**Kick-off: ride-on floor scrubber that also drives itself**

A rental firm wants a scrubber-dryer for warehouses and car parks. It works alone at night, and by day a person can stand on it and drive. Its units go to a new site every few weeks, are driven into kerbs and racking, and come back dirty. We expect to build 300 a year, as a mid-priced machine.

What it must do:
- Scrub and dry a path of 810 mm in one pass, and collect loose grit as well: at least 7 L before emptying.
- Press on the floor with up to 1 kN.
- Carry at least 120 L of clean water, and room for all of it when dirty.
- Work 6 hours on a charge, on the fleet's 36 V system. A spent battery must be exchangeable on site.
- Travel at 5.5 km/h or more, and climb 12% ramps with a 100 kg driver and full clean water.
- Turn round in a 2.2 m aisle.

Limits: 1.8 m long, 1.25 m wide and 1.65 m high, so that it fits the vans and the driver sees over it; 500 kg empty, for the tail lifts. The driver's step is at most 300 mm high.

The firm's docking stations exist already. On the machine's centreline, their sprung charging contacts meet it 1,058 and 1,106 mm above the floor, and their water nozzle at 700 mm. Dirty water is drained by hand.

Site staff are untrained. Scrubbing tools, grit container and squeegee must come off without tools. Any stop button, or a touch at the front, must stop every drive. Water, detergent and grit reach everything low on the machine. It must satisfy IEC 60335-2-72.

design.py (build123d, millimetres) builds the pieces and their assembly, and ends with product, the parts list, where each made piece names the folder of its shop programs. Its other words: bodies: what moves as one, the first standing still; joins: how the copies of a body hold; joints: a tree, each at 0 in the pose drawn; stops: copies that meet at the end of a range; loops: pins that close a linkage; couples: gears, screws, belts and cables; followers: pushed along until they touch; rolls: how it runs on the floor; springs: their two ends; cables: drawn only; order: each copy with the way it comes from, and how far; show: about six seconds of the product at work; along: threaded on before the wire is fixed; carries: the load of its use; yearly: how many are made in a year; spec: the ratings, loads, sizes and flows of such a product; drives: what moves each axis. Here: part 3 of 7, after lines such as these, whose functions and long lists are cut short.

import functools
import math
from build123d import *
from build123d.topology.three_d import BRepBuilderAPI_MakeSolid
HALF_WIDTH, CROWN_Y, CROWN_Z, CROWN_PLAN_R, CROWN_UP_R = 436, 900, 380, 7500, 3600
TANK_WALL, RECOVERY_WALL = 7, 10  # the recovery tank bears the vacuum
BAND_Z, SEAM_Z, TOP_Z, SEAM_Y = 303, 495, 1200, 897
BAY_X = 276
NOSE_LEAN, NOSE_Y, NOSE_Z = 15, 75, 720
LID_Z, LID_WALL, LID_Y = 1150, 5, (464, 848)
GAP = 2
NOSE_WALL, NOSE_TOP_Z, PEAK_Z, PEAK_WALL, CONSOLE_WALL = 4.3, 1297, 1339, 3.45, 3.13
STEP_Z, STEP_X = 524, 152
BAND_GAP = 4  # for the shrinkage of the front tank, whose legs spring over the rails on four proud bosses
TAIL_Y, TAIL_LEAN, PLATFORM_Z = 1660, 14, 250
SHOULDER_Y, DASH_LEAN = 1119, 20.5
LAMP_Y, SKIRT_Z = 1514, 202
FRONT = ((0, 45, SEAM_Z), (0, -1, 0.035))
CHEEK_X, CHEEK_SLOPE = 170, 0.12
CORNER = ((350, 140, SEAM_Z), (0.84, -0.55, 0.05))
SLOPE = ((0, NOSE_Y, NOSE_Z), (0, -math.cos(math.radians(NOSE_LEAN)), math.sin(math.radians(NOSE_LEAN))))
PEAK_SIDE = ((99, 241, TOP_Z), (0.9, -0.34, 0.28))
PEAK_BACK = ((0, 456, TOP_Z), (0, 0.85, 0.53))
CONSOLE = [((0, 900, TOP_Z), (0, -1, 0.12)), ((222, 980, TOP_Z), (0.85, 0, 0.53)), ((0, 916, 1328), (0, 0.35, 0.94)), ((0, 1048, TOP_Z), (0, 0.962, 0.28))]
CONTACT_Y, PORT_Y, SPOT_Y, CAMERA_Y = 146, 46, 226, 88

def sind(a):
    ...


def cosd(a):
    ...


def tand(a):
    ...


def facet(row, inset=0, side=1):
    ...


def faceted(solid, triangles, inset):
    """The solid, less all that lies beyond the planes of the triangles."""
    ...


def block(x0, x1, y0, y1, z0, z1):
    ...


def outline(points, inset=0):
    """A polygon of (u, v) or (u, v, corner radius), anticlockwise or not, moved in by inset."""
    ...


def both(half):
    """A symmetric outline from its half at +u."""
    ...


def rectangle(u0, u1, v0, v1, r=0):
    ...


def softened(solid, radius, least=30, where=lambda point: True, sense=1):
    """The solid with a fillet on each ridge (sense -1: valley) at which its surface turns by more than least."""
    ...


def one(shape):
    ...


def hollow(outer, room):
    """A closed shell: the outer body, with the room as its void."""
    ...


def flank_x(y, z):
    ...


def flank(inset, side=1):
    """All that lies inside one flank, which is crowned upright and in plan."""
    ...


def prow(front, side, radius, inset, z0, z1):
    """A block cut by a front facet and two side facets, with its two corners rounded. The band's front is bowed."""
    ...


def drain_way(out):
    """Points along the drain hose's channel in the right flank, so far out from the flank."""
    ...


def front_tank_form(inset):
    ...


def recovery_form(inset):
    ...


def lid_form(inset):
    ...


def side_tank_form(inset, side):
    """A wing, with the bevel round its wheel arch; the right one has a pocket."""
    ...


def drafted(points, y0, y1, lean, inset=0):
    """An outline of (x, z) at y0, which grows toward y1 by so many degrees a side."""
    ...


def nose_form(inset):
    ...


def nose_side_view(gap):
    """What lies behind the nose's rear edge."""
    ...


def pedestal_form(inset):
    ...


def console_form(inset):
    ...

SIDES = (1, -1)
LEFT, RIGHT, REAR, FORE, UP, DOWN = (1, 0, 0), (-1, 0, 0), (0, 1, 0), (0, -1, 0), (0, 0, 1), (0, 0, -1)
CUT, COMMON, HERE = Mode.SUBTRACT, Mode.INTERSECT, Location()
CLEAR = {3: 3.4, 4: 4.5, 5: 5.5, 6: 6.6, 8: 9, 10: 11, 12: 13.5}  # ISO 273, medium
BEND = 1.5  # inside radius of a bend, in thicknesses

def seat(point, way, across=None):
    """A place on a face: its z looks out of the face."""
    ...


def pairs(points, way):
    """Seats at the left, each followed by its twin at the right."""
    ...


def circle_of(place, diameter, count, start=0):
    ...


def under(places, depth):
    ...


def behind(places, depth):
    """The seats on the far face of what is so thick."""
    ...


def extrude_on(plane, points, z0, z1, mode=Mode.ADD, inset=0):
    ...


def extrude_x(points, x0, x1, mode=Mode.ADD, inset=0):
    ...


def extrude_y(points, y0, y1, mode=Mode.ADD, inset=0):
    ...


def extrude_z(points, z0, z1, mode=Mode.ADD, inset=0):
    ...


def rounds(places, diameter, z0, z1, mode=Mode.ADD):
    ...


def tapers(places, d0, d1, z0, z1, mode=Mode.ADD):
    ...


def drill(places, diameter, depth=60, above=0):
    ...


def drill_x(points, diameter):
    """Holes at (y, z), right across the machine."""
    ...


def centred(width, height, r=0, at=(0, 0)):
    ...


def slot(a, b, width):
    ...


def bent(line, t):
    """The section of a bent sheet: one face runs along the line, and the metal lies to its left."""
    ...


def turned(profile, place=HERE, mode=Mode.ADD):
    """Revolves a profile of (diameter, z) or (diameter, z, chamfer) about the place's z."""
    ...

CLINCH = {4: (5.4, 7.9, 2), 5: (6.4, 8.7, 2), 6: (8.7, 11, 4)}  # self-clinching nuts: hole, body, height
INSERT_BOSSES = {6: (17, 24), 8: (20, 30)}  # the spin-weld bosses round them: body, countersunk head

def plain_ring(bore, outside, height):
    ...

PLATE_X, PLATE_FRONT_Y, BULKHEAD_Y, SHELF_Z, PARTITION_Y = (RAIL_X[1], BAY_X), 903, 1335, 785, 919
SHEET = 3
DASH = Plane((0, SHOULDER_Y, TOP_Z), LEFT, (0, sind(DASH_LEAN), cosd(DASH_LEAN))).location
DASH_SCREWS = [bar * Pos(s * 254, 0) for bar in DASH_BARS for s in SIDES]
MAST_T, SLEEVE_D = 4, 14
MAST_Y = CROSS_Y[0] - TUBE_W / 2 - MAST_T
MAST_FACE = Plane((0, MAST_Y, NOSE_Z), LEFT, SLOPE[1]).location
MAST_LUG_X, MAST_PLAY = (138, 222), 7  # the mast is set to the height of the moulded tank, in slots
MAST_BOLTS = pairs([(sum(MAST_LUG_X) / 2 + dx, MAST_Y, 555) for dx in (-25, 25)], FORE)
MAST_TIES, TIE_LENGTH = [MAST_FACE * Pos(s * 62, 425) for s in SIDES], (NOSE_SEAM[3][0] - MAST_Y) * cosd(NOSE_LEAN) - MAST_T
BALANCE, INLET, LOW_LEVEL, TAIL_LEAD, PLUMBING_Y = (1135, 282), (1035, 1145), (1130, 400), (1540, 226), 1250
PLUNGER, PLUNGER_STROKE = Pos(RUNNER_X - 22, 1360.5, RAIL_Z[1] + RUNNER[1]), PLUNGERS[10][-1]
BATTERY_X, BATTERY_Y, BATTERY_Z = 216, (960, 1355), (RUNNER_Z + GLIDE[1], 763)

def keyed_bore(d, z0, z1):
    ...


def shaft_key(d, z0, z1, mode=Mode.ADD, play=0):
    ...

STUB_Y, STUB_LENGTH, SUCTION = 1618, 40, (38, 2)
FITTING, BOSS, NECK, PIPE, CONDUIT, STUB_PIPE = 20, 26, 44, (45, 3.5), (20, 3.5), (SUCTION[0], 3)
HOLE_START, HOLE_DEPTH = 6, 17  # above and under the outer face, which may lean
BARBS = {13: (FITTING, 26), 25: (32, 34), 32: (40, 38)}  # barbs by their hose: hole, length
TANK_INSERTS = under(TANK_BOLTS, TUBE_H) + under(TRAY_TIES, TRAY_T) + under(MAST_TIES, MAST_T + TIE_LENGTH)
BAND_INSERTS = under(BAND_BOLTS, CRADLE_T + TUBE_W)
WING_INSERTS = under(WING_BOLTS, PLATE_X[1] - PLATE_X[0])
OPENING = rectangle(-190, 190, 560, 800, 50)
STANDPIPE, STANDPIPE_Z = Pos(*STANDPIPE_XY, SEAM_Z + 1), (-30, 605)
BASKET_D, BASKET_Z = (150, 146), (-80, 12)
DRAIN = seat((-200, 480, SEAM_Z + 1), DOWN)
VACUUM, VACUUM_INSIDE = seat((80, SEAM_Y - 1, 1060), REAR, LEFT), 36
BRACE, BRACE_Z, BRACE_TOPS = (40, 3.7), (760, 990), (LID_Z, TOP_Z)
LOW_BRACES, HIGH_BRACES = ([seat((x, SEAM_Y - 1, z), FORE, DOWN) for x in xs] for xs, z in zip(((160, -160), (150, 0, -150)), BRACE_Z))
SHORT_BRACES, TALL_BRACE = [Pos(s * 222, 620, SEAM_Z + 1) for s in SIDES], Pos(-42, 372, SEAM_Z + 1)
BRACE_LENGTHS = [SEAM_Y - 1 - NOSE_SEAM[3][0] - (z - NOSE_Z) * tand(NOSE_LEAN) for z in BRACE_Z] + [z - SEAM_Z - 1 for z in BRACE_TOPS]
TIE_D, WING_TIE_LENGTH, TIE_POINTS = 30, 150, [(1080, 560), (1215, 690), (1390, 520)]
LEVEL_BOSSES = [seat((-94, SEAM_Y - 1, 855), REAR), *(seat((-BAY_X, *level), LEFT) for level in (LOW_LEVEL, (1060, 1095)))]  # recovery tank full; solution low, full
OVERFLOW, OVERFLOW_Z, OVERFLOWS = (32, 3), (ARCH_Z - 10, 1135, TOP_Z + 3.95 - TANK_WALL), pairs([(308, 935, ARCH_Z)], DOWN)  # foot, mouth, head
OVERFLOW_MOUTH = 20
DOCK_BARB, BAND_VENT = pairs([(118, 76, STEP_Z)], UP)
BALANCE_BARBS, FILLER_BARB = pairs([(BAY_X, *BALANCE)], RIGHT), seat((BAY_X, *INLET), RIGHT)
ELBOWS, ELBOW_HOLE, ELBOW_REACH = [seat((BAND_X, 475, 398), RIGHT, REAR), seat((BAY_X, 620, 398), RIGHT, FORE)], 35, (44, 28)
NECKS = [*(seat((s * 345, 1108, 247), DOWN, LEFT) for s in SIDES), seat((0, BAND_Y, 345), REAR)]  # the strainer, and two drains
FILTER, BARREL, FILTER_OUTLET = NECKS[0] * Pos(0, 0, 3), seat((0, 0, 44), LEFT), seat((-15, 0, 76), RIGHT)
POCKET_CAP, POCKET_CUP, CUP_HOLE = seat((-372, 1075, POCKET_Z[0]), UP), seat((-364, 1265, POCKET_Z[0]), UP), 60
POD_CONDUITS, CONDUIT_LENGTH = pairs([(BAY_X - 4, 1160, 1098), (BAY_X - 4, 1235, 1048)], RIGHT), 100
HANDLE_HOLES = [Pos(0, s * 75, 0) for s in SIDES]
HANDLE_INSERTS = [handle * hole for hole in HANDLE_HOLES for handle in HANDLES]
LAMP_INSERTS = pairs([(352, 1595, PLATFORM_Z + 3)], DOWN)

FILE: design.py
HINGE_Y, HINGE_Z, HINGE_X, LID_TOP, LID_OPEN = 870, 1238, (88, 127, 170), TOP_Z + 6, 95
KNUCKLE_HALF, HINGE_BORE, LUG_FOOT_X, LUG_FOOT_T, LUG_R, DISC_HEIGHT = 18, 8.2, 62, 8, 12, 1.2
LUG_INSERTS = pairs([(x, HINGE_Y, TOP_Z) for x in (74, 148)], UP)
PEDESTAL_STUDS, KEYHOLE = pairs([(75, 408, TOP_Z)], UP), 16
ARM_INSERTS = pairs([(sum(HINGE_X[1:]) / 2, y, LID_TOP) for y in (772, 800)], UP)
HOSE_WAY = Edge.make_spline(drain_way(0))
HOSE_END = 0.8
DRAIN_END = seat(HOSE_WAY @ HOSE_END + (HOSE_WAY % HOSE_END) * 20, HOSE_WAY % HOSE_END)
HOSE_CLIP = seat(HOSE_WAY @ 0.56, (HOSE_WAY % 0.56).cross(Vector(REAR)), HOSE_WAY % 0.56)
CLIP_INSERT = HOSE_CLIP * Pos(0, 0, -28)


def wall_holes(rows):
    """Rows of (seats, diameter) or (seats, diameter, countersink)."""
    for places, d, *sink in rows:
        drill(places, d, HOLE_DEPTH, HOLE_START)
        for head in sink:
            tapers(places, d, head + 6, (d - head) / 2, 3, CUT)


def wing_tie(point, side):
    """On the inside of the flank, square to it; its z looks across the tank, and its x toward the flank."""
    y, z = point
    out = Vector(side, (y - CROWN_Y) / CROWN_PLAN_R, (z - CROWN_Z) / CROWN_UP_R).normalized()
    return seat(Vector(side * flank_x(y, z), y, z) - out * (TANK_WALL + 0.05), -out, out.cross(Vector(side, 0, 0)).cross(out))


def tie_span(tie):
    return (abs(tie.position.X) - BAY_X) / abs(Plane(tie).z_dir.X)


WING_TIES = [wing_tie(point, s) for point in TIE_POINTS for s in SIDES]
REAR_TIE_LEAN = Plane(WING_TIES[-1]).z_dir.get_angle(Vector(LEFT))


def front_tank_holes():
    return [(under(BAND_INSERTS, BAND_GAP), *INSERT_BOSSES[8]), ([DOCK_BARB, BAND_VENT], FITTING), (ELBOWS[:1], ELBOW_HOLE), (NECKS[2:], NECK)]


def make_front_tank():
    with BuildPart() as tank:
        add(hollow(front_tank_form(0), front_tank_form(TANK_WALL)))
        wall_holes(front_tank_holes())
    return tank.part


def wing_holes(side):
    rows = [
        (WING_INSERTS + HANDLE_INSERTS, *INSERT_BOSSES[8]), (LAMP_INSERTS, *INSERT_BOSSES[6]), (BALANCE_BARBS, BARBS[25][0]), ([FILLER_BARB], BARBS[32][0]), (ELBOWS[1:], ELBOW_HOLE),
        (LEVEL_BOSSES[1:], BOSS), ([POCKET_CAP, *NECKS[:2]], NECK), ([POCKET_CUP], CUP_HOLE), (OVERFLOWS, OVERFLOW[0]), ([tie * Pos(0, 0, tie_span(tie)) for tie in WING_TIES], TIE_D),
    ]
    rows = [([place for place in places if place.position.X * side > 0], *sizes) for places, *sizes in rows]
    return [row for row in rows if row[0]]


def make_wing(side=1):
    with BuildPart() as tank:
        add(hollow(side_tank_form(0, side), side_tank_form(TANK_WALL, side)))
        wall_holes(wing_holes(side))
        drill(POD_CONDUITS[side < 0 :: 2], CONDUIT[0], 120)
    return tank.part


def recovery_holes():
    braces = zip((LOW_BRACES, HIGH_BRACES, SHORT_BRACES, [TALL_BRACE]), BRACE_LENGTHS)
    ends = [end for places, length in braces for end in behind(places, 0) + under(places, -length)]
    return [
        (TANK_INSERTS, *INSERT_BOSSES[8]), ([*LUG_INSERTS, CLIP_INSERT, *PEDESTAL_STUDS], *INSERT_BOSSES[6]), (LEVEL_BOSSES[:1], BOSS),
        ([VACUUM], PIPE[0]), ([DRAIN, *behind([STANDPIPE], 0)], STUB_PIPE[0]), (ends, BRACE[0]),
    ]


def make_recovery_tank():
    with BuildPart() as tank:
        add(hollow(recovery_form(0), recovery_form(RECOVERY_WALL)))
        extrude_z(OPENING, LID_Z - RECOVERY_WALL - 5, LID_Z + 3, CUT)
        wall_holes(recovery_holes())
    return tank.part


def make_lid():
    with BuildPart() as lid:
        add(hollow(lid_form(0), lid_form(LID_WALL)))
        wall_holes([(ARM_INSERTS, *INSERT_BOSSES[6])])
    return lid.part


def lid_seal():
    with BuildPart() as seal:
        extrude_z(OPENING, LID_Z, LID_Z + 6, inset=-9)
        extrude_z(OPENING, LID_Z - RECOVERY_WALL, LID_Z)
        extrude_z(OPENING, LID_Z - RECOVERY_WALL, LID_Z + 7, CUT, 3)
    return seal.part


def pipe(section, length):
    return plain_ring(section[0] - 2 * section[1], section[0], length)


def mitred(diameter, length, lean, bore=0):
    with BuildPart() as bar:
        rounds([HERE], diameter, 0, length + diameter)
        if bore:
            rounds([HERE], bore, 0, length + diameter, CUT)
        split(bisect_by=Plane((0, 0, length), z_dir=(-sind(lean), 0, cosd(lean))), keep=Keep.BOTTOM)
    return bar.part


def make_low_brace():
    return mitred(BRACE[0], BRACE_LENGTHS[0], NOSE_LEAN, BRACE[0] - 2 * BRACE[1])


def make_high_brace():
    return mitred(BRACE[0], BRACE_LENGTHS[1], NOSE_LEAN, BRACE[0] - 2 * BRACE[1])


def make_short_brace():
    return pipe(BRACE, BRACE_LENGTHS[2])


def make_tall_brace():
    return pipe(BRACE, BRACE_LENGTHS[3])


def make_wing_tie():
    """Spin welded to the flank, through a hole in the inner wall, so that the water doesn't swell the wing."""
    with BuildPart() as tie:
        rounds([HERE], TIE_D, 0, WING_TIE_LENGTH)
    return tie.part


def make_rear_wing_tie():
    return mitred(TIE_D, tie_span(WING_TIES[-1]), REAR_TIE_LEAN)


def make_overflow_pipe():
    """Always open: the wing breathes through it, and spills under the deck arch when it is overfilled."""
    foot, mouth, head = OVERFLOW_Z
    with BuildPart() as overflow:
        add(pipe(OVERFLOW, head - foot))
        drill_x([(0, mouth - foot)], OVERFLOW_MOUTH)
    return overflow.part


def make_standpipe():
    return pipe(STUB_PIPE, STANDPIPE_Z[1] - STANDPIPE_Z[0])


def make_vacuum_stub():
    return pipe(PIPE, 50)


def make_drain_stub():
    return pipe(STUB_PIPE, RECOVERY_WALL + 40)


def make_conduit():
    return pipe(CONDUIT, CONDUIT_LENGTH)


def make_basket():
    """Hangs on the standpipe's mouth and catches what the squeegee picks up."""
    (mouth, floor), (low, high), bore = BASKET_D, BASKET_Z, STUB_PIPE[0] + 0.4
    with BuildPart() as basket:
        turned([(bore + 3, low), (floor, low), (mouth, high), (mouth - 4, high), (floor - 4, low + 2), (bore + 7, low + 2), (bore + 4, 2), (bore - 6, 2), (bore - 6, 0), (bore, 0)])
        for place in circle_of(HERE, 98, 24):
            extrude_on(place, slot((-17, 0), (17, 0), 3.5), low, low + 2, CUT)
    return basket.part


def float_cage():
    """Drawn on the inner end of the vacuum stub."""
    with BuildPart() as cage:
        turned([(PIPE[0] - 0.08, 18), (PIPE[0] + 6, 18), (PIPE[0] + 6, -70), (0, -70), (0, -66), (38, -66), (38, 0), (PIPE[0] - 0.08, 0)])
        neck = seat((0, 0, -42), (0, 1, 0))
        turned([(0, 16), (40, 16), (40, 30), (76, 36), (76, 135, 4), (0, 135)], neck)
        turned([(0, 0), (30, 0), (30, 40), (70, 40), (70, 131), (0, 131)], neck, CUT)
        for place in circle_of(neck, 73, 12):
            extrude_on(place, centred(8, 8), 50, 122, CUT)
    return cage.part


def drain_hose():
    top, low = DRAIN.position, 272
    first = HOSE_WAY.trim(0.12, HOSE_END)
    foot = first @ 0
    with BuildPart() as hose:
        with BuildLine(mode=Mode.PRIVATE):
            under_body = FilletPolyline([top - (0, 0, 12), (top.X, top.Y, low), (top.X, 305, low), (-345, 305, low), foot - (first % 0) * (foot.Z - low), foot], radius=46)
        way = Wire([*under_body.edges(), first, Edge.make_line(first @ 1, DRAIN_END.position)])
        sweep(Plane(top - (0, 0, 12)) * (Face(Wire.make_circle(PIPE[0] / 2)) - Face(Wire.make_circle(SUCTION[0] / 2))).face(), way)
    return hose.part


def hose_clamp(d):
    with BuildPart() as clamp:
        turned([(d, 0), (d + 1.6, 0), (d + 1.6, 9), (d, 9)])
        extrude_z(centred(16, 8, 2, (0, d / 2 + 4.2)), 0, 9)
    return clamp.part


def drain_cap():
    with BuildPart() as cap:
        turned([(0, -14), (SUCTION[0], -14, 1), (SUCTION[0], 0), (52, 0, 1), (52, 26, 4), (0, 26)])
        extrude_z(centred(10, 40, 4), 26, 36)
    return cap.part


def hose_clip():
    """The hose is pulled out through its mouth, and lowered to the drain."""
    with BuildPart() as clip:
        rounds([seat((0, 0, 0), LEFT)], PIPE[0] + 6, -8, 8)
        rounds([HERE], 11, -28, -20)
        rounds([HERE], 6, -38, -28)
        rounds([seat((0, 0, 0), LEFT)], PIPE[0] + 0.3, -8, 8, CUT)
        extrude_x(both([(20, 0), (20, 13), (24, 20), (24, 30)]), -8, 8, CUT)
    return clip.part


@functools.cache
def hose_barb(size):
    (hole, length), bore = BARBS[size], size - 4
    with BuildPart() as barb:
        turned([(bore, -10), (hole, -10, 1), (hole, 0), (hole + 6, 0), (hole + 6, 3), (size, 3), (size, length - 8), (size + 2, length - 8), (size - 1, length), (bore, length)])
    return barb.part


def tank_elbow():
    """Pushed into a rubber bush, after the tank is on the frame."""
    tip, reach = ELBOW_REACH
    outlet = seat((0, 0, reach), LEFT)
    with BuildPart() as elbow:
        turned([(0, -16), (28, -16, 1), (28, 1.5), (36, 1.5), (36, 5), (28, 5), (28, reach + 15, 2), (0, reach + 15)])
        turned([(0, 0), (25, 0), (25, tip - 8), (27, tip - 8), (24, tip), (0, tip)], outlet)
        rounds([HERE], 23, -16, reach + 12, CUT)
        rounds([outlet], 21, 0, tip, CUT)
    return elbow.part


def strainer():
    """Hangs under the left wing, ahead of the wheel; its cock is shut before the cap and the screen come out."""
    with BuildPart() as unit:
        turned([(0, -18), (NECK - 8, -18, 1), (NECK - 8, 0), (46, 0), (46, 4), (32, 4), (32, 44), (0, 44)])
        turned([(0, -30), (40, -30, 3), (40, 36), (34, 36), (34, 50), (0, 50)], BARREL)
        rounds([Pos(FILTER_OUTLET.position.X, 0)], 20, 44, 86)
        turned([(0, 0), (13, 0), (13, 32), (15, 32), (12, 40), (0, 40)], FILTER_OUTLET)
        rounds([seat((0, 0, 14), REAR)], 12, 0, 24)
        extrude_y(centred(44, 10, 4, (12, 14)), 24, 30)
        rounds([HERE], 24, -18, 0, CUT)
    return unit.part


def strainer_cap():
    with BuildPart() as cap:
        turned([(34, 36), (44, 36, 1), (44, 56, 3), (0, 56), (0, 50), (34, 50)])
        rounds(circle_of(HERE, 50, 8), 12, 36, 56, CUT)
    return cap.part


def tank_pot(hole, bore, flange, depth):
    """Hangs in the pocket's floor, and is closed against the water."""
    with BuildPart() as pot:
        turned([(0, -depth), (hole, -depth, 2), (hole, 0), (flange, 0), (flange, 3), (bore, 3), (bore, 3 - depth), (0, 3 - depth)])
    return pot.part


def level_switch():
    with BuildPart() as switch:
        turned([(0, -68), (17, -68, 3), (17, -33), (9, -33), (9, -20), (FITTING, -20, 1), (FITTING, 0), (26, 0), (26, 4), (10, 4), (10, 12), (0, 12)])
    return switch.part


def tank_boss(hole, thread, flange):
    with BuildPart() as boss:
        turned([(thread, -17), (hole, -17, 1), (hole, 0), (flange, 0), (flange, 3), (thread, 3)])
    return boss.part


def tank_vent():
    with BuildPart() as vent:
        turned([(6, -12), (FITTING, -12, 1), (FITTING, 0), (28, 0), (28, 3), (22, 3), (22, 22, 2), (0, 22), (0, 18), (6, 18)])
    return vent.part


def tank_cap():
    with BuildPart() as cap:
        turned([(0, -18), (NECK - 8, -18, 1), (NECK - 8, 0), (60, 0), (60, 11, 3), (0, 11)])
        extrude_z(centred(8, 44, 3), 11, 25)
    return cap.part


def bridge_handle():
    half = HANDLE_HOLES[0].position.Y
    with BuildPart() as handle:
        extrude_x(both([(half - 14, 40, 14), (half - 12, 0), (half + 14, 0), (half + 8, 57, 26)]), -12, 12)
        fillet([e for e in handle.edges() if abs(abs((e @ 0.5).X) - 12) < 0.01 and (e @ 0.5).Z > 1], 4)
        drill(HANDLE_HOLES, CLEAR[8], 0, 60)
        rounds(HANDLE_HOLES, 14, 18, 60, CUT)
    return handle.part


def make_hinge_lug():
    near, far = HINGE_Y - KNUCKLE_HALF, HINGE_Y + KNUCKLE_HALF
    with BuildPart() as lug:
        extrude_z(rectangle(LUG_FOOT_X, HINGE_X[2], near, far), TOP_Z, TOP_Z + LUG_FOOT_T)
        extrude_x([(near, TOP_Z), (far, TOP_Z), (far, HINGE_Z + KNUCKLE_HALF, LUG_R), (near, HINGE_Z + KNUCKLE_HALF, LUG_R)], *HINGE_X[:2])
        drill_x([(HINGE_Y, HINGE_Z)], HINGE_BORE)
        drill(LUG_INSERTS, CLEAR[6], 0, 10)
    return lug.part


def hinge_arm_line():
    """Its heel lands on the lug's foot when the lid is open."""
    heel = Vector(16, TOP_Z + LUG_FOOT_T - HINGE_Z).rotate(Axis.Z, LID_OPEN) + (HINGE_Y, HINGE_Z)
    low, high, rear = HINGE_Z - KNUCKLE_HALF, HINGE_Z + KNUCKLE_HALF, HINGE_Y + KNUCKLE_HALF
    return [(757, LID_TOP), (836, LID_TOP), (850, low, 9), (rear, low, 17), (rear, HINGE_Z + 4, 9), (heel.X, heel.Y), (heel.X - 7, heel.Y + 5), (HINGE_Y, high, 9), (820, high, 20), (757, LID_TOP + 16, 6)]


def disc_spring():
    """Drawn as the hinge bolt presses it."""
    with BuildPart() as spring:
        turned([(HINGE_BORE, 0.2), (19, 0), (20, 0), (20, 1), (10, DISC_HEIGHT), (HINGE_BORE, DISC_HEIGHT)])
    return spring.part


def make_hinge_arm():
    with BuildPart() as arm:
        extrude_x(hinge_arm_line(), *HINGE_X[1:])
        drill_x([(HINGE_Y, HINGE_Z)], HINGE_BORE)
        drill(ARM_INSERTS, CLEAR[6], 0, 60)
        rounds(ARM_INSERTS, 11, 10, 60, CUT)
    return arm.part


# ---- Camera pods and rear lamps
POD_BASE = [Vector(347, 1130, 1163), Vector(363, 1078, 1095), Vector(378, 1250, 977), Vector(363, 1278, 1052)]
POD_RIDGE, POD_END = [Vector(431, 1094, 1112), Vector(429, 1256, 1017)], 1277  # the front face has draft
POD_WALL, CAMERA_FACE, SIDE_CAMERA = 3, (146, 34), (132, 34)
CAMERA_LEAD, SPIGOT_DEPTH = Pos(57, -7), CONDUIT_LENGTH - 8
LAMP_TOP, LAMP_WAY = PLATFORM_Z + 3, seat((BAY_X, *TAIL_LEAD), RIGHT)
POD_FACES = [(POD_BASE[0], *POD_RIDGE), (POD_BASE[1], *POD_RIDGE[::-1]), (*POD_BASE[:2], POD_RIDGE[0]), (*POD_BASE[2:], POD_RIDGE[1])]
TAIL_LAMP = [(BAY_X + 3, LAMP_Y + 4, 5), (407, LAMP_Y + 4, 7), (394, TAIL_Y, 16), (318, TAIL_Y, 10), (BAY_X + 3, 1565, 20)]


def pod_window(side):
    a, b, c = (Vector(side * p.X, p.Y, p.Z) for p in POD_FACES[1])
    return seat(a + (b - a) * 0.52, side * (b - a).cross(c - a), b - c)


def pod_form(inset):
    solid = faceted(block(330, 450, 1040, 1320, 940, 1200), POD_FACES, inset)
    return solid if inset else softened(solid, 3, 20, lambda p: p.X > 335)


def camera_way():
    """The window of the left pod, and the way of the camera's lead."""
    with BuildPart() as way:
        extrude_on(pod_window(1), centred(*SIDE_CAMERA, 16), -17, 200, inset=-0.15)
        rounds([pod_window(1) * CAMERA_LEAD], 12, -36, -17)
    return way.part


def make_pod(side=1, window=True):
    """A spigot enters one conduit and takes the screw; a socket fits over the other."""
    spigot, socket = behind(POD_CONDUITS[::2], 0)
    with BuildPart() as pod:
        tapers([spigot], 12.6, 14.2, SPIGOT_DEPTH, 170)
        tapers([socket], CONDUIT[0] + 4.4, CONDUIT[0] + 7.6, 80, 170)
        add(pod_form(0), mode=COMMON)
        with BuildPart(mode=Mode.PRIVATE) as cores:
            rounds([spigot], 7, 80, SPIGOT_DEPTH + 10)
            tapers([spigot], 7, 4.6, SPIGOT_DEPTH + 10, 170)
            tapers([socket], CONDUIT[0] + 0.7, CONDUIT[0] - 1.1, 80, 170)
        add(cores.part, mode=CUT)
        add(pod_form(0) - pod_form(POD_WALL))
        add([flank(-0.3), block(300, 500, POD_END, 1400, 900, 1200), *[camera_way()] * window], mode=CUT)
        if side < 0:
            mirror(about=Plane.YZ, mode=Mode.REPLACE)
    return pod.part


@functools.cache
def depth_camera(width, height):
    with BuildPart() as camera:
        extrude_z(centred(width, height, 16), -16, 2)
        extrude_z(centred(width - 50, height - 16, 8), 1, 2, CUT)
        rounds([Pos(x, 0) for x in (-32, -8, 10, 32)], 11, 0, 1, CUT)
        drill(behind(CAMERA_HOLES, 16), 4, 10)
    return camera.part


def lamp_form(inset):
    """Drafted by a degree toward its underside."""
    levels = [(Pos(0, 0, z) * outline(TAIL_LAMP, inset + (LAMP_TOP - z) * tand(1))).outer_wire() for z in (SKIRT_Z + inset, LAMP_TOP)]
    return Solid.make_loft(levels, ruled=True)


def make_tail_lamp(side=1):
    height = LAMP_TOP - SKIRT_Z
    with BuildPart() as lamp:
        add(lamp_form(0))
        add(lamp_form(3), mode=CUT)
        tapers(LAMP_INSERTS[:1], 16, 17.6, 0, height - 1)
        tapers(LAMP_INSERTS[:1], 10.6, 12, 4, height, CUT)
        drill(LAMP_INSERTS[:1], 8.2, 0, 10)
        drill([LAMP_WAY], 8, 10)
        if side < 0:
            mirror(about=Plane.YZ, mode=Mode.REPLACE)
    return lamp.part


def lamp_module():
    with BuildPart() as module:
        extrude_z(centred(60, 24, 3), 0, 6)
    return module.part


# ---- Mast, nose and pedestal. The mast carries the sensors; it is bolted to the frame below and to the recovery tank above
MAST_KNEE, MAST_HALF, CUP_LENGTH = 1205, (225, 66, 42), 28
MAST_UPPER_Y, MAST_TOP = MAST_Y + (MAST_KNEE - NOSE_Z) * tand(NOSE_LEAN), PEAK_Z - PEAK_WALL
NOSE_FACE = Plane(SLOPE[0], LEFT, SLOPE[1]).location
MAST_GAP = (MAST_Y - NOSE_Y) * cosd(NOSE_LEAN)
LIDAR, LIDAR_D = Pos(0, 267, PEAK_Z), 92
LIDAR_HOLES = behind(circle_of(HERE, 56, 3, 90), PEAK_WALL + MAST_T)
CAMERA_HOLES = [Pos(s * 47.5, 0) for s in SIDES]
FRONT_CAMERA = seat((0, MAST_Y - 16, 615), FORE, LEFT)
SPOT, SPOT_SIZE = seat((0, MAST_UPPER_Y, 1233), FORE, LEFT), (50, 34)
SPOT_HOLES = [Pos(s * 16, 0) for s in SIDES]
CONTACTS = seat((0, CONTACT_Y, 1082), FORE, LEFT)
CONTACT_HOLES, CONTACT_STRIPS = [Pos(s * 42, 0, 4) for s in SIDES], [Pos(0, s * 24) for s in SIDES]
PORT = seat((0, PORT_Y, 700), FORE, LEFT)
PORT_HOLES = [Pos(s * 28, 0) for s in SIDES]
FLAP_OUTLINE, FLAP_RECESS, FLAP_DEPTH, FLAP_WALL = both([(138, 141, 18), (78, 296, 18)]), both([(52, 204, 9), (42, 272, 9)]), 16, 2.8
MAGNETS = [NOSE_FACE * Pos(s * 24, 238, -MAST_GAP) for s in SIDES]
FILL_VALVE = seat((0, MAST_Y, PORT.position.Z), FORE, LEFT)
FILL_HOLES = [Pos(s * 36, 0, 4) for s in SIDES]
SENSOR_HUB = seat((0, MAST_Y + MAST_T, 556), REAR, LEFT)
DRAFT = 0.6
HEAD_LAMP, LENS_T = [(132, 599, 3), (164, 560, 6), (328, 560, 10), (328, 599, 10)], 8
BRACKET_RISE, PEDESTAL_BASE = 26, TOP_Z + 0.5 + SHEET


def on_cover(row, point, side=1):
    """The seat on a facet, level with a point near it."""
    plane = facet(row, side=side)
    point, level = Vector(side * point[0], *point[1:]), Vector(plane.z_dir.X, plane.z_dir.Y).normalized()
    return seat(point - level * (plane.to_local_coords(point).Z / level.dot(plane.z_dir)), plane.z_dir, Vector(UP).cross(level))

def cover_screws(row, point, base, wall):
    z = base + BRACKET_RISE + wall * facet(row).z_dir.Z
    return [on_cover(row, (*point, z), s) for s in SIDES]


def bracket_under(screw, wall):
    """Where the bracket stands that takes this screw."""
    plane = Plane(screw * Pos(0, 0, -wall))
    return Plane(plane.origin - (0, 0, BRACKET_RISE), plane.x_dir, UP).location


CORNER_CUPS = [seat(on_cover(CORNER, (346, 144, 580), s).position, (s * CORNER[1][0], CORNER[1][1], 0)) for s in SIDES]
CUPS = [NOSE_FACE * Pos(s * x, up) for x, up in ((56, 467), (195, 117)) for s in SIDES] + CORNER_CUPS
PEDESTAL_SCREWS = cover_screws(PEAK_SIDE, (105, 280), PEDESTAL_BASE, PEAK_WALL) + cover_screws(PEAK_BACK, (113, 440), PEDESTAL_BASE, PEAK_WALL)
PEDESTAL_BUTTONS = [on_cover(PEAK_BACK, (x, 400, 1286)) for x in (52, -40)]


def cheek_lamp(side):
    x, z = 232, 580
    y = FRONT[0][1] + (z - SEAM_Z) * FRONT[1][2] + (x - CHEEK_X) * CHEEK_SLOPE
    normal = Vector(side * CHEEK_SLOPE, -1, FRONT[1][2]).normalized()
    return seat(Vector(side * x, y, z) - normal * (LENS_T + 0.05), -normal, (1, side * CHEEK_SLOPE, 0))


def make_mast():
    low, waist, neck = MAST_HALF
    with BuildPart() as mast:
        extrude_x(bent([(315, MAST_TOP), (MAST_UPPER_Y, MAST_TOP), (MAST_UPPER_Y, MAST_KNEE), (MAST_Y, NOSE_Z), (MAST_Y, STEP_Z + 6)], MAST_T), -low, low)
        for s, cup in zip(SIDES, under(CORNER_CUPS, CUP_LENGTH)):
            extrude_on(MAST_FACE, [(s * x, y) for x, y in ((low, 100), (waist + 4, 480), (waist, 486), (waist, 800), (300, 800), (300, 100))], -200, 60, CUT)
            extrude_y([(s * x, z) for x, z in ((waist, 1215), (neck, 1315), (neck, 1400), (100, 1400), (100, 1215))], MAST_UPPER_Y - 5, 400, CUT)
            end, way = cup.position, Vector(-s * CORNER[1][1], CORNER[1][0]).normalized()
            corner, tip = end - way * ((end.Y - MAST_Y) / way.Y), end + way * 14
            extrude_z(bent([(s * (low - 1), MAST_Y), (corner.X, corner.Y), (tip.X, tip.Y)][::s], MAST_T), end.Z - 20, end.Z + 20)
            extrude_y(rectangle(s * 95, s * 190, 582, 685, 20), MAST_Y, MAST_Y + MAST_T, CUT)
        extrude_on(MAST_FACE, both([(150, 30, 20), (140, 115, 20)]), -MAST_T, 0, CUT)
        extrude_on(MAST_FACE, both([(78, 290, 15), (34, 430, 15)]), -MAST_T, 0, CUT)
        drill([SPOT * Pos(0, 55), FRONT_CAMERA * Pos(0, 0, -16), SPOT], 20, MAST_T)
        drill([LIDAR], 20, 12)
        for x, _, z in (bolt.position for bolt in MAST_BOLTS):
            extrude_y(slot((x, z - MAST_PLAY), (x, z + MAST_PLAY), CLEAR[8]), MAST_Y, MAST_Y + MAST_T, CUT)
        drill(MAST_TIES, CLEAR[8], MAST_T)
        drill(CUPS, 5, CUP_LENGTH + 6)
        drill([FILL_VALVE * hole for hole in FILL_HOLES], 4, 10)
        drill([SENSOR_HUB * hole for hole in unit_holes(HUB_SIZE)], 5, 10)
        drill([FRONT_CAMERA * hole for hole in CAMERA_HOLES] + [SPOT * hole for hole in SPOT_HOLES], CLEAR[4], 22)
        drill([LIDAR * hole for hole in LIDAR_HOLES], CLEAR[4], MAST_T)
    return mast.part


def make_pedestal_plate():
    with BuildPart() as plate:
        extrude_z(both([(60, MAST_UPPER_Y + MAST_T - 0.2), (60, 258, 4), (99, 258, 6), (169, 447, 10)]), PEDESTAL_BASE - SHEET, PEDESTAL_BASE)
        extrude_z(both([(40, 230), (40, 262, 8), (84, 385, 15)]), PEDESTAL_BASE - SHEET, PEDESTAL_BASE, CUT)
        for x, y, _ in (stud.position for stud in PEDESTAL_STUDS):  # keyholes, which slide under the studs' heads
            extrude_z(slot((x, y - 4), (x, y + KEYHOLE), 8.4), PEDESTAL_BASE - SHEET, PEDESTAL_BASE, CUT)
            drill([Pos(x, y + KEYHOLE, PEDESTAL_BASE)], 17)
    return plate.part


def make_cover_bracket(row):
    """Leans with the facet that it holds, and looks toward -y."""
    lean = math.degrees(math.asin(facet(row).z_dir.Z))
    toe = -BRACKET_RISE * tand(lean)
    with BuildPart() as bracket:
        extrude_x(bent([(10 * tand(lean), BRACKET_RISE + 10), (toe, 0), (toe + 34, 0)], SHEET), -11, 11)
        drill([seat((0, 0, BRACKET_RISE), (0, -cosd(lean), sind(lean)))], CLINCH[5][0], SHEET)
    return bracket.part


def make_steep_bracket():
    return make_cover_bracket(PEAK_SIDE)


def make_leaning_bracket():
    return make_cover_bracket(PEAK_BACK)


def nose_windows():
    """The openings for the flap, the lamps, the step, the camera and the spot light, with their draft."""
    flap = [(x, NOSE_Z + up * cosd(NOSE_LEAN), r) for x, up, r in FLAP_OUTLINE]
    lamps = [[(s * x, z, r) for x, z, r in HEAD_LAMP] for s in SIDES]
    step = both([(STEP_X + GAP, STEP_Z + GAP, 16), (STEP_X + GAP + 24, 480, 6)])
    camera, spot = centred(CAMERA_FACE[0] + 1, CAMERA_FACE[1] + 1, 16.5, (0, FRONT_CAMERA.position.Z)), centred(SPOT_SIZE[0] + 1, SPOT_SIZE[1] + 1, 10.5, (0, SPOT.position.Z))
    return [drafted(window, back, 30, DRAFT) for window, back in zip([flap, *lamps, step, camera, spot], (160, 126, 126, 70, 95, 233))]


def nose_holes():
    return [(CUPS, 16), ([CONTACTS * hole * Pos(0, 0, -4) for hole in CONTACT_HOLES], CLEAR[5]), ([CONTACTS * strip for strip in CONTACT_STRIPS], 14)]


def port_pins():
    """The holes for the fill valve and for the inserts of its plate."""
    with BuildPart() as pins:
        rounds(on(PORT, PORT_HOLES), 5, -10, 1)
        rounds([PORT], 20, -12, 1)
    return pins.part


def make_nose(drilled=True):
    with BuildPart() as nose:
        add(hollow(nose_form(0), nose_form(NOSE_WALL)))
        add(nose_side_view(GAP), mode=CUT)
        extrude_x([(40, 400), (40, SEAM_Z), (240, SEAM_Z + 200 * tand(DRAFT)), (240, 400)], -500, 500, CUT)
        add(nose_windows(), mode=CUT)
        tapers(on(PORT, PORT_HOLES), 9, 9.4, -12.5, -3)
        tapers([PORT], 25, 25.4, -12, -3)
        extrude_on(PORT, centred(76, 52, 5), -2, 1, CUT, -0.3)
        add(port_pins(), mode=CUT)
        for places, d in nose_holes() * drilled:
            drill(places, d, 14, 8)
    return nose.part


def make_screw_cup():
    with BuildPart() as cup:
        turned([(CLEAR[5], -CUP_LENGTH), (15.3, -CUP_LENGTH), (15.9, 0), (12, 0), (11.4, 3 - CUP_LENGTH), (CLEAR[5], 3 - CUP_LENGTH)])
    return cup.part


def make_head_lens(side=1):
    with BuildPart() as lens:
        add(prow(FRONT, CORNER, 70, -0.5, 540, 620))
        add(prow(FRONT, CORNER, 70, LENS_T, 530, 630), mode=CUT)
        add(drafted([(side * x, z, r) for x, z, r in HEAD_LAMP], 140, 30, DRAFT, 14 * tand(DRAFT) - 0.03), mode=COMMON)
    return lens.part


def make_port_plate():
    with BuildPart() as plate:
        extrude_z(centred(76, 52, 5), -2, 0)
        drill([HERE], 20.3)
        drill(PORT_HOLES, CLEAR[4])
    return plate.part


def flap_form(inset):
    """The face of the flap, with its finger recess."""
    recess = Solid.make_loft([(Pos(0, 0, z) * outline(FLAP_RECESS, -(z + FLAP_DEPTH) * tand(30) - inset / cosd(30))).outer_wire() for z in (-FLAP_DEPTH - inset, 4)], ruled=True)
    solid = one(block(-150, 150, 130, 308, -40, -inset) - recess)
    solid = softened(solid, 5 + inset, 20, sense=-1)
    return softened(solid, 6 - inset, 20, lambda p: abs(p.X) < 100 and 150 < p.Y < 300 and p.Z > -10)


def make_flap():
    """A service cover. Pressed at its lower edge, it tips off its magnets."""
    with BuildPart() as flap:
        add(flap_form(0))
        add(flap_form(FLAP_WALL), mode=CUT)
        extrude_z(FLAP_OUTLINE, -30, 1, COMMON, 1.6)
    return flap.part


def pot_magnet():
    return plain_ring(4, 20, MAST_GAP - FLAP_DEPTH - FLAP_WALL)


def contact_block():
    with BuildPart() as block_:
        extrude_z(centred(104, 84, 10), 0, 7)
        for strip in CONTACT_STRIPS:
            extrude_on(strip, slot((-30, 0), (30, 0), 22), 3, 7, CUT)
        drill(CONTACT_STRIPS, 8, 0, 7)
        drill(CONTACT_HOLES, CLEAR[5])
        rounds(CONTACT_HOLES, 11, 0, 3, CUT)
    return block_.part


def contact_strip():
    with BuildPart() as strip:
        extrude_z(slot((-30, 0), (30, 0), 22), 3, 8)
        rounds([HERE], 8, -16, 3)
    return strip.part


def spot_lamp():
    with BuildPart() as lamp:
        extrude_z(centred(*SPOT_SIZE, 10), 0, 12)
        turned([(0, 12), (28, 12), (20, 9), (0, 9)], mode=CUT)
        drill(behind(SPOT_HOLES, 0), 4, 8)
    return lamp.part


def fill_valve():
    """Its mouth stands in the port plate, where the dock's nozzle enters it."""
    mouth = MAST_Y - PORT_Y
    with BuildPart() as valve:
        extrude_z(centred(86, 22, 4), 0, 4)
        extrude_z(centred(50, 36, 5), 0, 30)
        turned([(0, 30), (19.4, 30), (19.4, mouth, 1), (14, mouth), (11, mouth - 3), (11, mouth - 18), (0, mouth - 18)])
        drill(FILL_HOLES, CLEAR[4])
    return valve.part


def pedestal_holes():
    return [(PEDESTAL_SCREWS, CLEAR[5]), (PEDESTAL_BUTTONS, 22.5), ([LIDAR], 20), ([LIDAR * hole for hole in circle_of(HERE, 56, 3, 90)], CLEAR[4])]


def make_pedestal():
    with BuildPart() as pedestal:
        add(hollow(pedestal_form(0), pedestal_form(PEAK_WALL)))
        add(nose_side_view(0), mode=COMMON)
        extrude_z(centred(1000, 1200), 1100, TOP_Z + 1.5, CUT)
        for places, d in pedestal_holes():
            drill(places, d, 8, 3)
    return pedestal.part


def lidar_base():
    with BuildPart() as base:
        turned([(0, 0), (LIDAR_D, 0, 1), (LIDAR_D, 22), (0, 22)])
        drill(LIDAR_HOLES, 4, PEAK_WALL + MAST_T + 11)
    return base.part


def lidar_head():
    with BuildPart() as head:
        turned([(0, 22), (LIDAR_D - 1, 22), (LIDAR_D - 1, 90), (LIDAR_D + 1, 90), (LIDAR_D + 1, 101, 3), (0, 101)])
    return head.part


@functools.cache
def panel_button(head, height, wall):
    """IEC 60947, for a hole of 22.5; its back nut holds it."""
    with BuildPart() as button:
        turned([(0, -wall - 32), (22, -wall - 32, 2), (22, 0), (30, 0), (30, 3), (head - 6, 3), (head - 6, height / 2), (head, height / 2), (head, height, 2), (0, height)])
    return button.part


# ---- Dash, console, hand wheel and hatch
DASH_END_Y, RETURN_LEAN, RETURN_LENGTH, HATCH_LEAN, HATCH_OPEN = 1436, 35, 165, 23, 158
DASH_END = (DASH_END_Y, TOP_Z - (DASH_END_Y - SHOULDER_Y) * tand(DASH_LEAN))
RETURN = Plane((0, *DASH_END), LEFT, (0, cosd(RETURN_LEAN), -sind(RETURN_LEAN))).location
KNUCKLE, KNUCKLE_R = (-4, 14), 6
HATCH = Plane((RETURN * Pos(0, *KNUCKLE)).position, LEFT, (0, cosd(HATCH_LEAN), -sind(HATCH_LEAN))).location
HATCH_LENGTH = (HATCH.position.Y + KNUCKLE_R * cosd(HATCH_LEAN) - BULKHEAD_Y - 2 - SHEET) / sind(HATCH_LEAN)
HATCH_HINGES = [Pos(s * 190, 0) for s in SIDES]
LEAF_HOLES, FLAP_HOLES = [Pos(s * 36, 34, 3) for s in SIDES], [Pos(s * 13, 28, KNUCKLE_R + 2) for s in SIDES]
HATCH_LATCH = HATCH * Pos(0, 250, KNUCKLE_R + 2)
SCREEN, SCREEN_SIZE, KEYPAD = DASH * Pos(0, 108), (250, 150), DASH * Pos(-205, 150)
DASH_BUTTONS = [DASH * Pos(205, up) for up in (80, 150)]
COLUMN_LEAN, HAND_WHEEL_D, RIM_D, SPINNER_ANGLE = 30, 320, 22, 33
HAND_WHEEL = Pos(0, 1026, 1372) * Rot(-COLUMN_LEAN, 0, 0)
COLUMN_FOOT_Y, COLUMN_HALF = (935, 1036), 38
COLUMN_Z, COLUMN_HOLES = -100, circle_of(Pos(0, 0, -100 + SHEET), 66, 4, 45)
CONSOLE_SCREWS = cover_screws(CONSOLE[3], (122, 1040), TOP_Z, CONSOLE_WALL) + cover_screws(CONSOLE[1], (203, 1000), TOP_Z, CONSOLE_WALL)
FILLER = on_cover(CONSOLE[1], (183, 950, 1262))
HINGE_NOTCHES, NOTCH_TOP = [rectangle(s * (HINGE_X[0] - 6), s * (HINGE_X[2] + 2), -85, 0, 8) for s in SIDES], seat((0, 907, 1262), FORE, LEFT)
FILLER_HOSE, FILLER_BEND = (40, 32), (FILLER * Pos(0, 0, -62)).position
HOSE_GLAND, LEAD_GLAND, GLAND_HOLES = Pos(FILLER_BEND.X, FILLER_BEND.Y, TOP_Z), Pos(0, 935, TOP_Z), (46, 12)
FILLER_CLAMPS = [FILLER * Pos(0, 0, -34), FILLER_BARB * Pos(0, 0, 16)]
HATCH_BUFFER = HATCH_LATCH * Pos(-34, 8, -2) * Rot(180, 0, 0)


def make_dash():
    end = (RETURN * Pos(0, RETURN_LENGTH)).position
    with BuildPart() as dash:
        extrude_x(bent([(end.Y, end.Z), DASH_END, (SHOULDER_Y, TOP_Z), (SEAM_Y + 1, TOP_Z)], SHEET), 0.5 - BAY_X, BAY_X - 0.5)
        extrude_on(SCREEN, centred(*SCREEN_SIZE, 4), -SHEET, 0, CUT, -0.5)
        drill(DASH_BUTTONS + [KEYPAD], 22.5, SHEET)
        drill([HOSE_GLAND], GLAND_HOLES[0], SHEET)
        drill([LEAD_GLAND], GLAND_HOLES[1], SHEET)
        drill(DASH_SCREWS, CLEAR[6], SHEET)
        drill([RETURN * hinge * hole for hinge in HATCH_HINGES for hole in LEAF_HOLES], CLINCH[5][0], 3 + SHEET)
    return dash.part


def touch_screen():
    with BuildPart() as screen:
        extrude_z(centred(*SCREEN_SIZE, 4), -30, 0)
        extrude_z(centred(*SCREEN_SIZE, 4), 0, 4, inset=-9)
        extrude_z(centred(217, 136), 3.4, 4, CUT)
    return screen.part


def keypad():
    with BuildPart() as pad:
        extrude_z(centred(70, 150, 6), 0, 2)
        rounds([Pos(x, y) for x in (-16, 16) for y in (-54, -18, 18)], 18, 2, 3)
        extrude_z(centred(44, 20, 4, (0, 54)), 2, 3)
    return pad.part


def make_column_bracket():
    top = COLUMN_Z + SHEET
    front, rear = ([(p.Y, p.Z) for p in (at(HAND_WHEEL, 0, s * COLUMN_HALF, z) for z in (top, top - 12))] for s in (-1, 1))
    with BuildPart() as bracket:
        extrude_on(HAND_WHEEL * Plane.XZ.location, bent([(48, top - 130), (48, top), (-48, top), (-48, top - 130)], SHEET), -100, 100)
        extrude_x([*front[::-1], *rear, (COLUMN_FOOT_Y[1], TOP_Z), (COLUMN_FOOT_Y[0], TOP_Z)], -60, 60, COMMON)
        drill([HAND_WHEEL * Pos(0, 0, top)], 40.3, SHEET)
        extrude_on(HAND_WHEEL, rectangle(-13, 13, -40, 0), COLUMN_Z, top, CUT)
        drill([HAND_WHEEL * hole for hole in COLUMN_HOLES], CLEAR[5], SHEET)
    return bracket.part


def steering_sensor():
    with BuildPart() as sensor:
        extrude_z(centred(60, 60, 6), COLUMN_Z - 10, COLUMN_Z)
        turned([(0, COLUMN_Z - 42), (54, COLUMN_Z - 42, 3), (54, COLUMN_Z - 10), (40, COLUMN_Z - 10), (40, COLUMN_Z + 36, 1), (0, COLUMN_Z + 36)])
        rounds([HERE], 20.1, COLUMN_Z - 20, COLUMN_Z + 36, CUT)
        drill(COLUMN_HOLES, 5, 14)
    return sensor.part


def steering_shaft():
    with BuildPart() as shaft:
        turned([(0, COLUMN_Z - 19.8), (20, COLUMN_Z - 19.8), (20, COLUMN_Z + 36.2), (24, COLUMN_Z + 36.2), (24, -60), (20, -60), (20, -36, 0.5), (8, -36), (8, -53), (0, -53)])
        shaft_key(20, -58, -38, play=0.02)
    return shaft.part


def hand_wheel():
    rim_r = (HAND_WHEEL_D - RIM_D) / 2
    with BuildPart() as wheel:
        revolve(Plane.XZ * outline(centred(RIM_D, RIM_D + 2, 9.5, (rim_r, 0))), Axis.Z)
        turned([(0, -60), (50, -60, 2), (76, -34), (76, -18, 3), (56, -18), (56, -36), (0, -36)])
        for angle in (-90, 30, 150):
            spoke = Rot(0, 0, angle) * Plane((32, 0, -28), REAR, (rim_r - 32, 0, 27)).location
            extrude_on(spoke, centred(22, 12, 4), 0, math.hypot(rim_r - 32, 27) - 2)
        turned([(0, -4), (18, -4), (18, 18), (38, 26), (40, 42), (30, 52), (0, 54)], Rot(0, 0, SPINNER_ANGLE) * Pos(rim_r, 0))
        keyed_bore(20, -60, -36)
    return wheel.part


def wheel_cap():
    with BuildPart() as cap:
        turned([(52, -26), (56, -26, 0.5), (56, -18), (68, -18), (64, -13), (0, -11), (0, -15), (52, -17)])
    return cap.part


def console_holes():
    return [(CONSOLE_SCREWS, CLEAR[5]), ([FILLER], 40.5), ([HAND_WHEEL * Pos(0, 0, -78)], 44)]


def make_console():
    with BuildPart() as console:
        add(hollow(console_form(0), console_form(CONSOLE_WALL)))
        extrude_z(centred(1000, 2400), 1100, TOP_Z + 1, CUT)
        for notch in HINGE_NOTCHES:
            extrude_on(NOTCH_TOP, notch, -25, 40, CUT)
        for places, d in console_holes():
            drill(places, d, 14, 6)
    return console.part


def filler_neck():
    with BuildPart() as neck:
        turned([(28, -40), (FILLER_HOSE[1], -40, 0.8), (FILLER_HOSE[1], -14), (40, -14), (40, 0), (58, 0), (58, 3), (48, 3), (48, 26), (36, 26), (36, -2), (28, -12)])
    return neck.part


def filler_hose():
    start, end, (outside, bore) = FILLER * Pos(0, 0, -18), (FILLER_BARB * Pos(0, 0, 8)).position, FILLER_HOSE
    with BuildPart() as hose:
        with BuildLine(mode=Mode.PRIVATE):
            way = FilletPolyline([start.position, FILLER_BEND, (FILLER_BEND.X, FILLER_BEND.Y, end.Z + 5), (205, end.Y, end.Z), end], radius=35)
        sweep(start * (Face(Wire.make_circle(outside / 2)) - Face(Wire.make_circle(bore / 2))).face(), way)
    return hose.part


def filler_cap():
    with BuildPart() as cap:
        turned([(48, 5), (68, 5, 1), (68, 38, 4), (0, 38), (0, 26), (48, 26)])
        rounds(circle_of(HERE, 70, 24), 5, 5, 38, CUT)
    return cap.part


def make_hatch():
    with BuildPart() as hatch:
        extrude_z(rectangle(4 - BAY_X, BAY_X - 4, -KNUCKLE_R, HATCH_LENGTH, 3), KNUCKLE_R, KNUCKLE_R + 2)
        extrude_on(HATCH.inverse() * HATCH_LATCH, centred(34, 34, 4), -2, 0, CUT)
        drill([hinge * hole for hinge in HATCH_HINGES for hole in FLAP_HOLES], CLEAR[5])
    return hatch.part


def hatch_buffer():
    with BuildPart() as buffer:
        turned([(0, 0), (20, 0), (17, 10, 2), (0, 10)])
    return buffer.part


def hinge_leaf():
    y, z = KNUCKLE
    with BuildPart() as leaf:
        extrude_z(rectangle(-45, 45, 14, 44, 4), 0, 3)
        for s in SIDES:
            extrude_x(slot((y, z), (18, 5), 9), *sorted((s * 10, s * 22)))
            rounds([seat((s * 16, y, z), LEFT)], 2 * KNUCKLE_R - 0.4, -6, 6)
        rounds([seat((0, y, z), LEFT)], 6, -11, 11)
        drill(LEAF_HOLES, CLEAR[5])
    return leaf.part


def hinge_flap():
    with BuildPart() as flap:
        extrude_z(rectangle(-22, 22, 14, 40, 4), 2, KNUCKLE_R)
        extrude_x(rectangle(0, 20, 2, KNUCKLE_R), -10, 10)
        rounds([seat((0, 0, 0), LEFT)], 2 * KNUCKLE_R - 0.4, -10, 10)
        drill_x([(0, 0)], 6.05)
        drill(FLAP_HOLES, 5)
    return flap.part


def hatch_latch():
    with BuildPart() as latch:
        extrude_z(centred(34, 34, 4), -16, 0)
        extrude_z(centred(42, 42, 6), 0, 3)
        extrude_z(centred(26, 14, 4, (0, 4)), -8, 3, CUT)
        for s in SIDES:  # two barbs on arms that spring
            extrude_y([(s * 17, -2.1), (s * 17.6, -2.1), (s * 17, -7)], -6, 6)
            extrude_z(centred(1.5, 16, 0, (s * 14.75, 0)), -14, 0, CUT)
    return latch.part


# ---- Battery: twelve cells in series, in a box that slides out to the rear
BOX_T, CELL, CELL_POLE, CELL_ROWS, BATTERY_TRAVEL = 2, (174, 54, 207), 60.2, 6, 400
CELL_Z, BOX_TOP = BATTERY_Z[0] + BOX_T, BATTERY_Z[1] - BOX_T
CELL_X, CELL_Y = CELL[1] / 2 + CELL_POLE, [BATTERY_Y[0] + 36 + CELL[1] * k for k in range(CELL_ROWS)]
POLE_Z = CELL_Z + CELL[2] + 3
CELLS = [Pos(s * CELL_X, y, CELL_Z) for y in CELL_Y for s in SIDES]
BUSBARS = [Pos(s * (CELL_X + CELL_POLE * (-1) ** k), CELL_Y[k] + CELL[1] / 2, POLE_Z) * Rot(0, 0, 90) for k in range(CELL_ROWS - 1) for s in SIDES] + [Pos(0, CELL_Y[-1], POLE_Z)]
POLE_X, POLE_Y, BUSBAR_T = CELL_X - CELL_POLE, CELL_Y[0], 2
BUSBAR_HOLES = [Pos(s * CELL[1] / 2, 0, BUSBAR_T) for s in SIDES]
POLES = [Pos(s * CELL_POLE, 0, CELL[2] + 3) for s in SIDES]
POLE_LUGS = [Pos(s * POLE_X, POLE_Y, POLE_Z) * Rot(0, 0, -90 * s) for s in SIDES]
POLE_SCREWS = [bar * hole for bar in BUSBARS for hole in BUSBAR_HOLES] + under(POLE_LUGS, -BUSBAR_T)
STACK_X, STACK_Y = CELL_X + CELL[0] / 2, (CELL_Y[0] - CELL[1] / 2, CELL_Y[-1] + CELL[1] / 2)
SIDE_GAP, PACKER_Z = BATTERY_X - BOX_T - STACK_X, (CELL_Z + 20, CELL_Z + CELL[2] - 15)
BOX_LID_SCREWS = pairs([(BATTERY_X + BOX_T, y, BOX_TOP - 14) for y in (1000, 1160, 1320)], LEFT)
BATTERY_HANDLE = seat((0, BATTERY_Y[1], 665), REAR, LEFT)
GRIP_HOLES = [Pos(s * 40, 0, 3) for s in SIDES]
SERVICE_SOCKETS = [seat((-BATTERY_X, 1322, z), RIGHT) for z in (618, 687)]
LIFTING_EYES = [Pos(s * 150, y, BATTERY_Z[1]) for y in (1020, 1270) for s in SIDES]
DOCKING_Z, DOCKING_SIZE, SHROUD = 737, (70, 26), 18
BATTERY_CATCH = 300  # the plunger drops in here, while the runners and the hold-downs still bear the battery level
FACE_SCREWS = pairs([(x, BATTERY_Y[1], BOX_TOP - 10) for x in (60, 180)], REAR)
SIDE_STRIP = (1262, 1300, 540, BOX_TOP - 26)
BATTERY_PLUG = seat((0, PARTITION_Y, DOCKING_Z), REAR, LEFT)
BATTERY_SOCKET = seat((0, BATTERY_Y[0], DOCKING_Z), FORE, LEFT)
PLUG_HOLES = [Pos(s * 50, 0, 4) for s in SIDES]
BMS = seat((0, BATTERY_Y[1] - BOX_T, 580), FORE, LEFT)
BMS_HOLES = [Pos(s * 75, t * 38) for s in SIDES for t in SIDES]


def make_battery_box():
    with BuildPart() as box:
        extrude_y(bent([(-BATTERY_X, BOX_TOP - 3), (-BATTERY_X, BATTERY_Z[0]), (BATTERY_X, BATTERY_Z[0]), (BATTERY_X, BOX_TOP - 3)], BOX_T), *BATTERY_Y)
        drill(BOX_LID_SCREWS, CLINCH[4][0], 10)
        drill(SERVICE_SOCKETS, 20.5, 10)
        drill([PLUNGER * Pos(0, -BATTERY_CATCH, 5)], 11, 10)
    return box.part


def battery_end(y):
    extrude_y(rectangle(-BATTERY_X, BATTERY_X, BATTERY_Z[0], BATTERY_Z[1], (1 + BEND) * BOX_T), y, y + BOX_T, inset=BOX_T)


def make_battery_face():
    with BuildPart() as face:
        battery_end(BATTERY_Y[1] - BOX_T)
        drill([BATTERY_HANDLE * hole for hole in GRIP_HOLES], CLEAR[5], 10)
        drill(on(BMS, BMS_HOLES), 5, 10)
        drill(FACE_SCREWS, CLEAR[4], 10)
    return face.part


def make_battery_back():
    with BuildPart() as back:
        battery_end(BATTERY_Y[0])
        extrude_y(centred(*DOCKING_SIZE, 3, (0, DOCKING_Z)), BATTERY_Y[0], BATTERY_Y[0] + BOX_T, CUT, -0.3)
        drill([BATTERY_SOCKET * hole for hole in PLUG_HOLES], CLEAR[5], 10)
    return back.part


def make_battery_lid():
    x, z = BATTERY_X + BOX_T, BATTERY_Z[1]
    with BuildPart() as lid:
        extrude_y(bent([(x, z - 26), (x, z), (-x, z), (-x, z - 26)], BOX_T), *BATTERY_Y)
        drill(BOX_LID_SCREWS, CLEAR[4], 10)
    return lid.part


def make_lid_tab():
    """Welded under the lid; the face is screwed to it."""
    y = BATTERY_Y[1] - BOX_T
    with BuildPart() as tab:
        extrude_y(rectangle(-195, 195, BOX_TOP - 20, BOX_TOP), y - BOX_T, y)
        drill(FACE_SCREWS, CLINCH[4][0], 10)
    return tab.part


def make_battery_strip():
    with BuildPart() as strip:
        extrude_x(rectangle(*SIDE_STRIP, 2), BATTERY_X, BATTERY_X + SHEET)
    return strip.part


def prismatic_cell():
    with BuildPart() as cell:
        extrude_z(centred(CELL[0], CELL[1], 3), 0, CELL[2])
        rounds([Pos(s * CELL_POLE, 0) for s in SIDES], 16, CELL[2], CELL[2] + 3)
        drill(POLES, 6, 11)
    return cell.part


def make_busbar():
    with BuildPart() as bar:
        extrude_z(centred(CELL[1] + 24, 24, 4), 0, BUSBAR_T)
        drill(BUSBAR_HOLES, CLEAR[6])
    return bar.part


def pole_lug():
    with BuildPart() as lug:
        extrude_z(centred(24, 14, 3, (4, 0)), 0, BUSBAR_T)
        extrude_x(centred(12, 12, 4, (0, 6.5)), 8, 17)
        drill([Pos(0, 0, BUSBAR_T)], CLEAR[6])
    return lug.part


def side_packer():
    return block(-SIDE_GAP / 2, SIDE_GAP / 2, STACK_Y[0] + 5, STACK_Y[1] - 5, *PACKER_Z)


def end_packer(y0, y1):
    return block(-35, 35, y0, y1, *PACKER_Z)


def lid_packer():
    return block(-15, 15, STACK_Y[0] + 80, STACK_Y[1], CELL_Z + CELL[2], BOX_TOP)


def battery_manager():
    with BuildPart() as manager:
        extrude_z(centred(170, 96, 4), 0, 20)
        extrude_z(centred(120, 70, 2), 18, 20, CUT)
        drill(BMS_HOLES, CLEAR[5], 0, 20)
    return manager.part
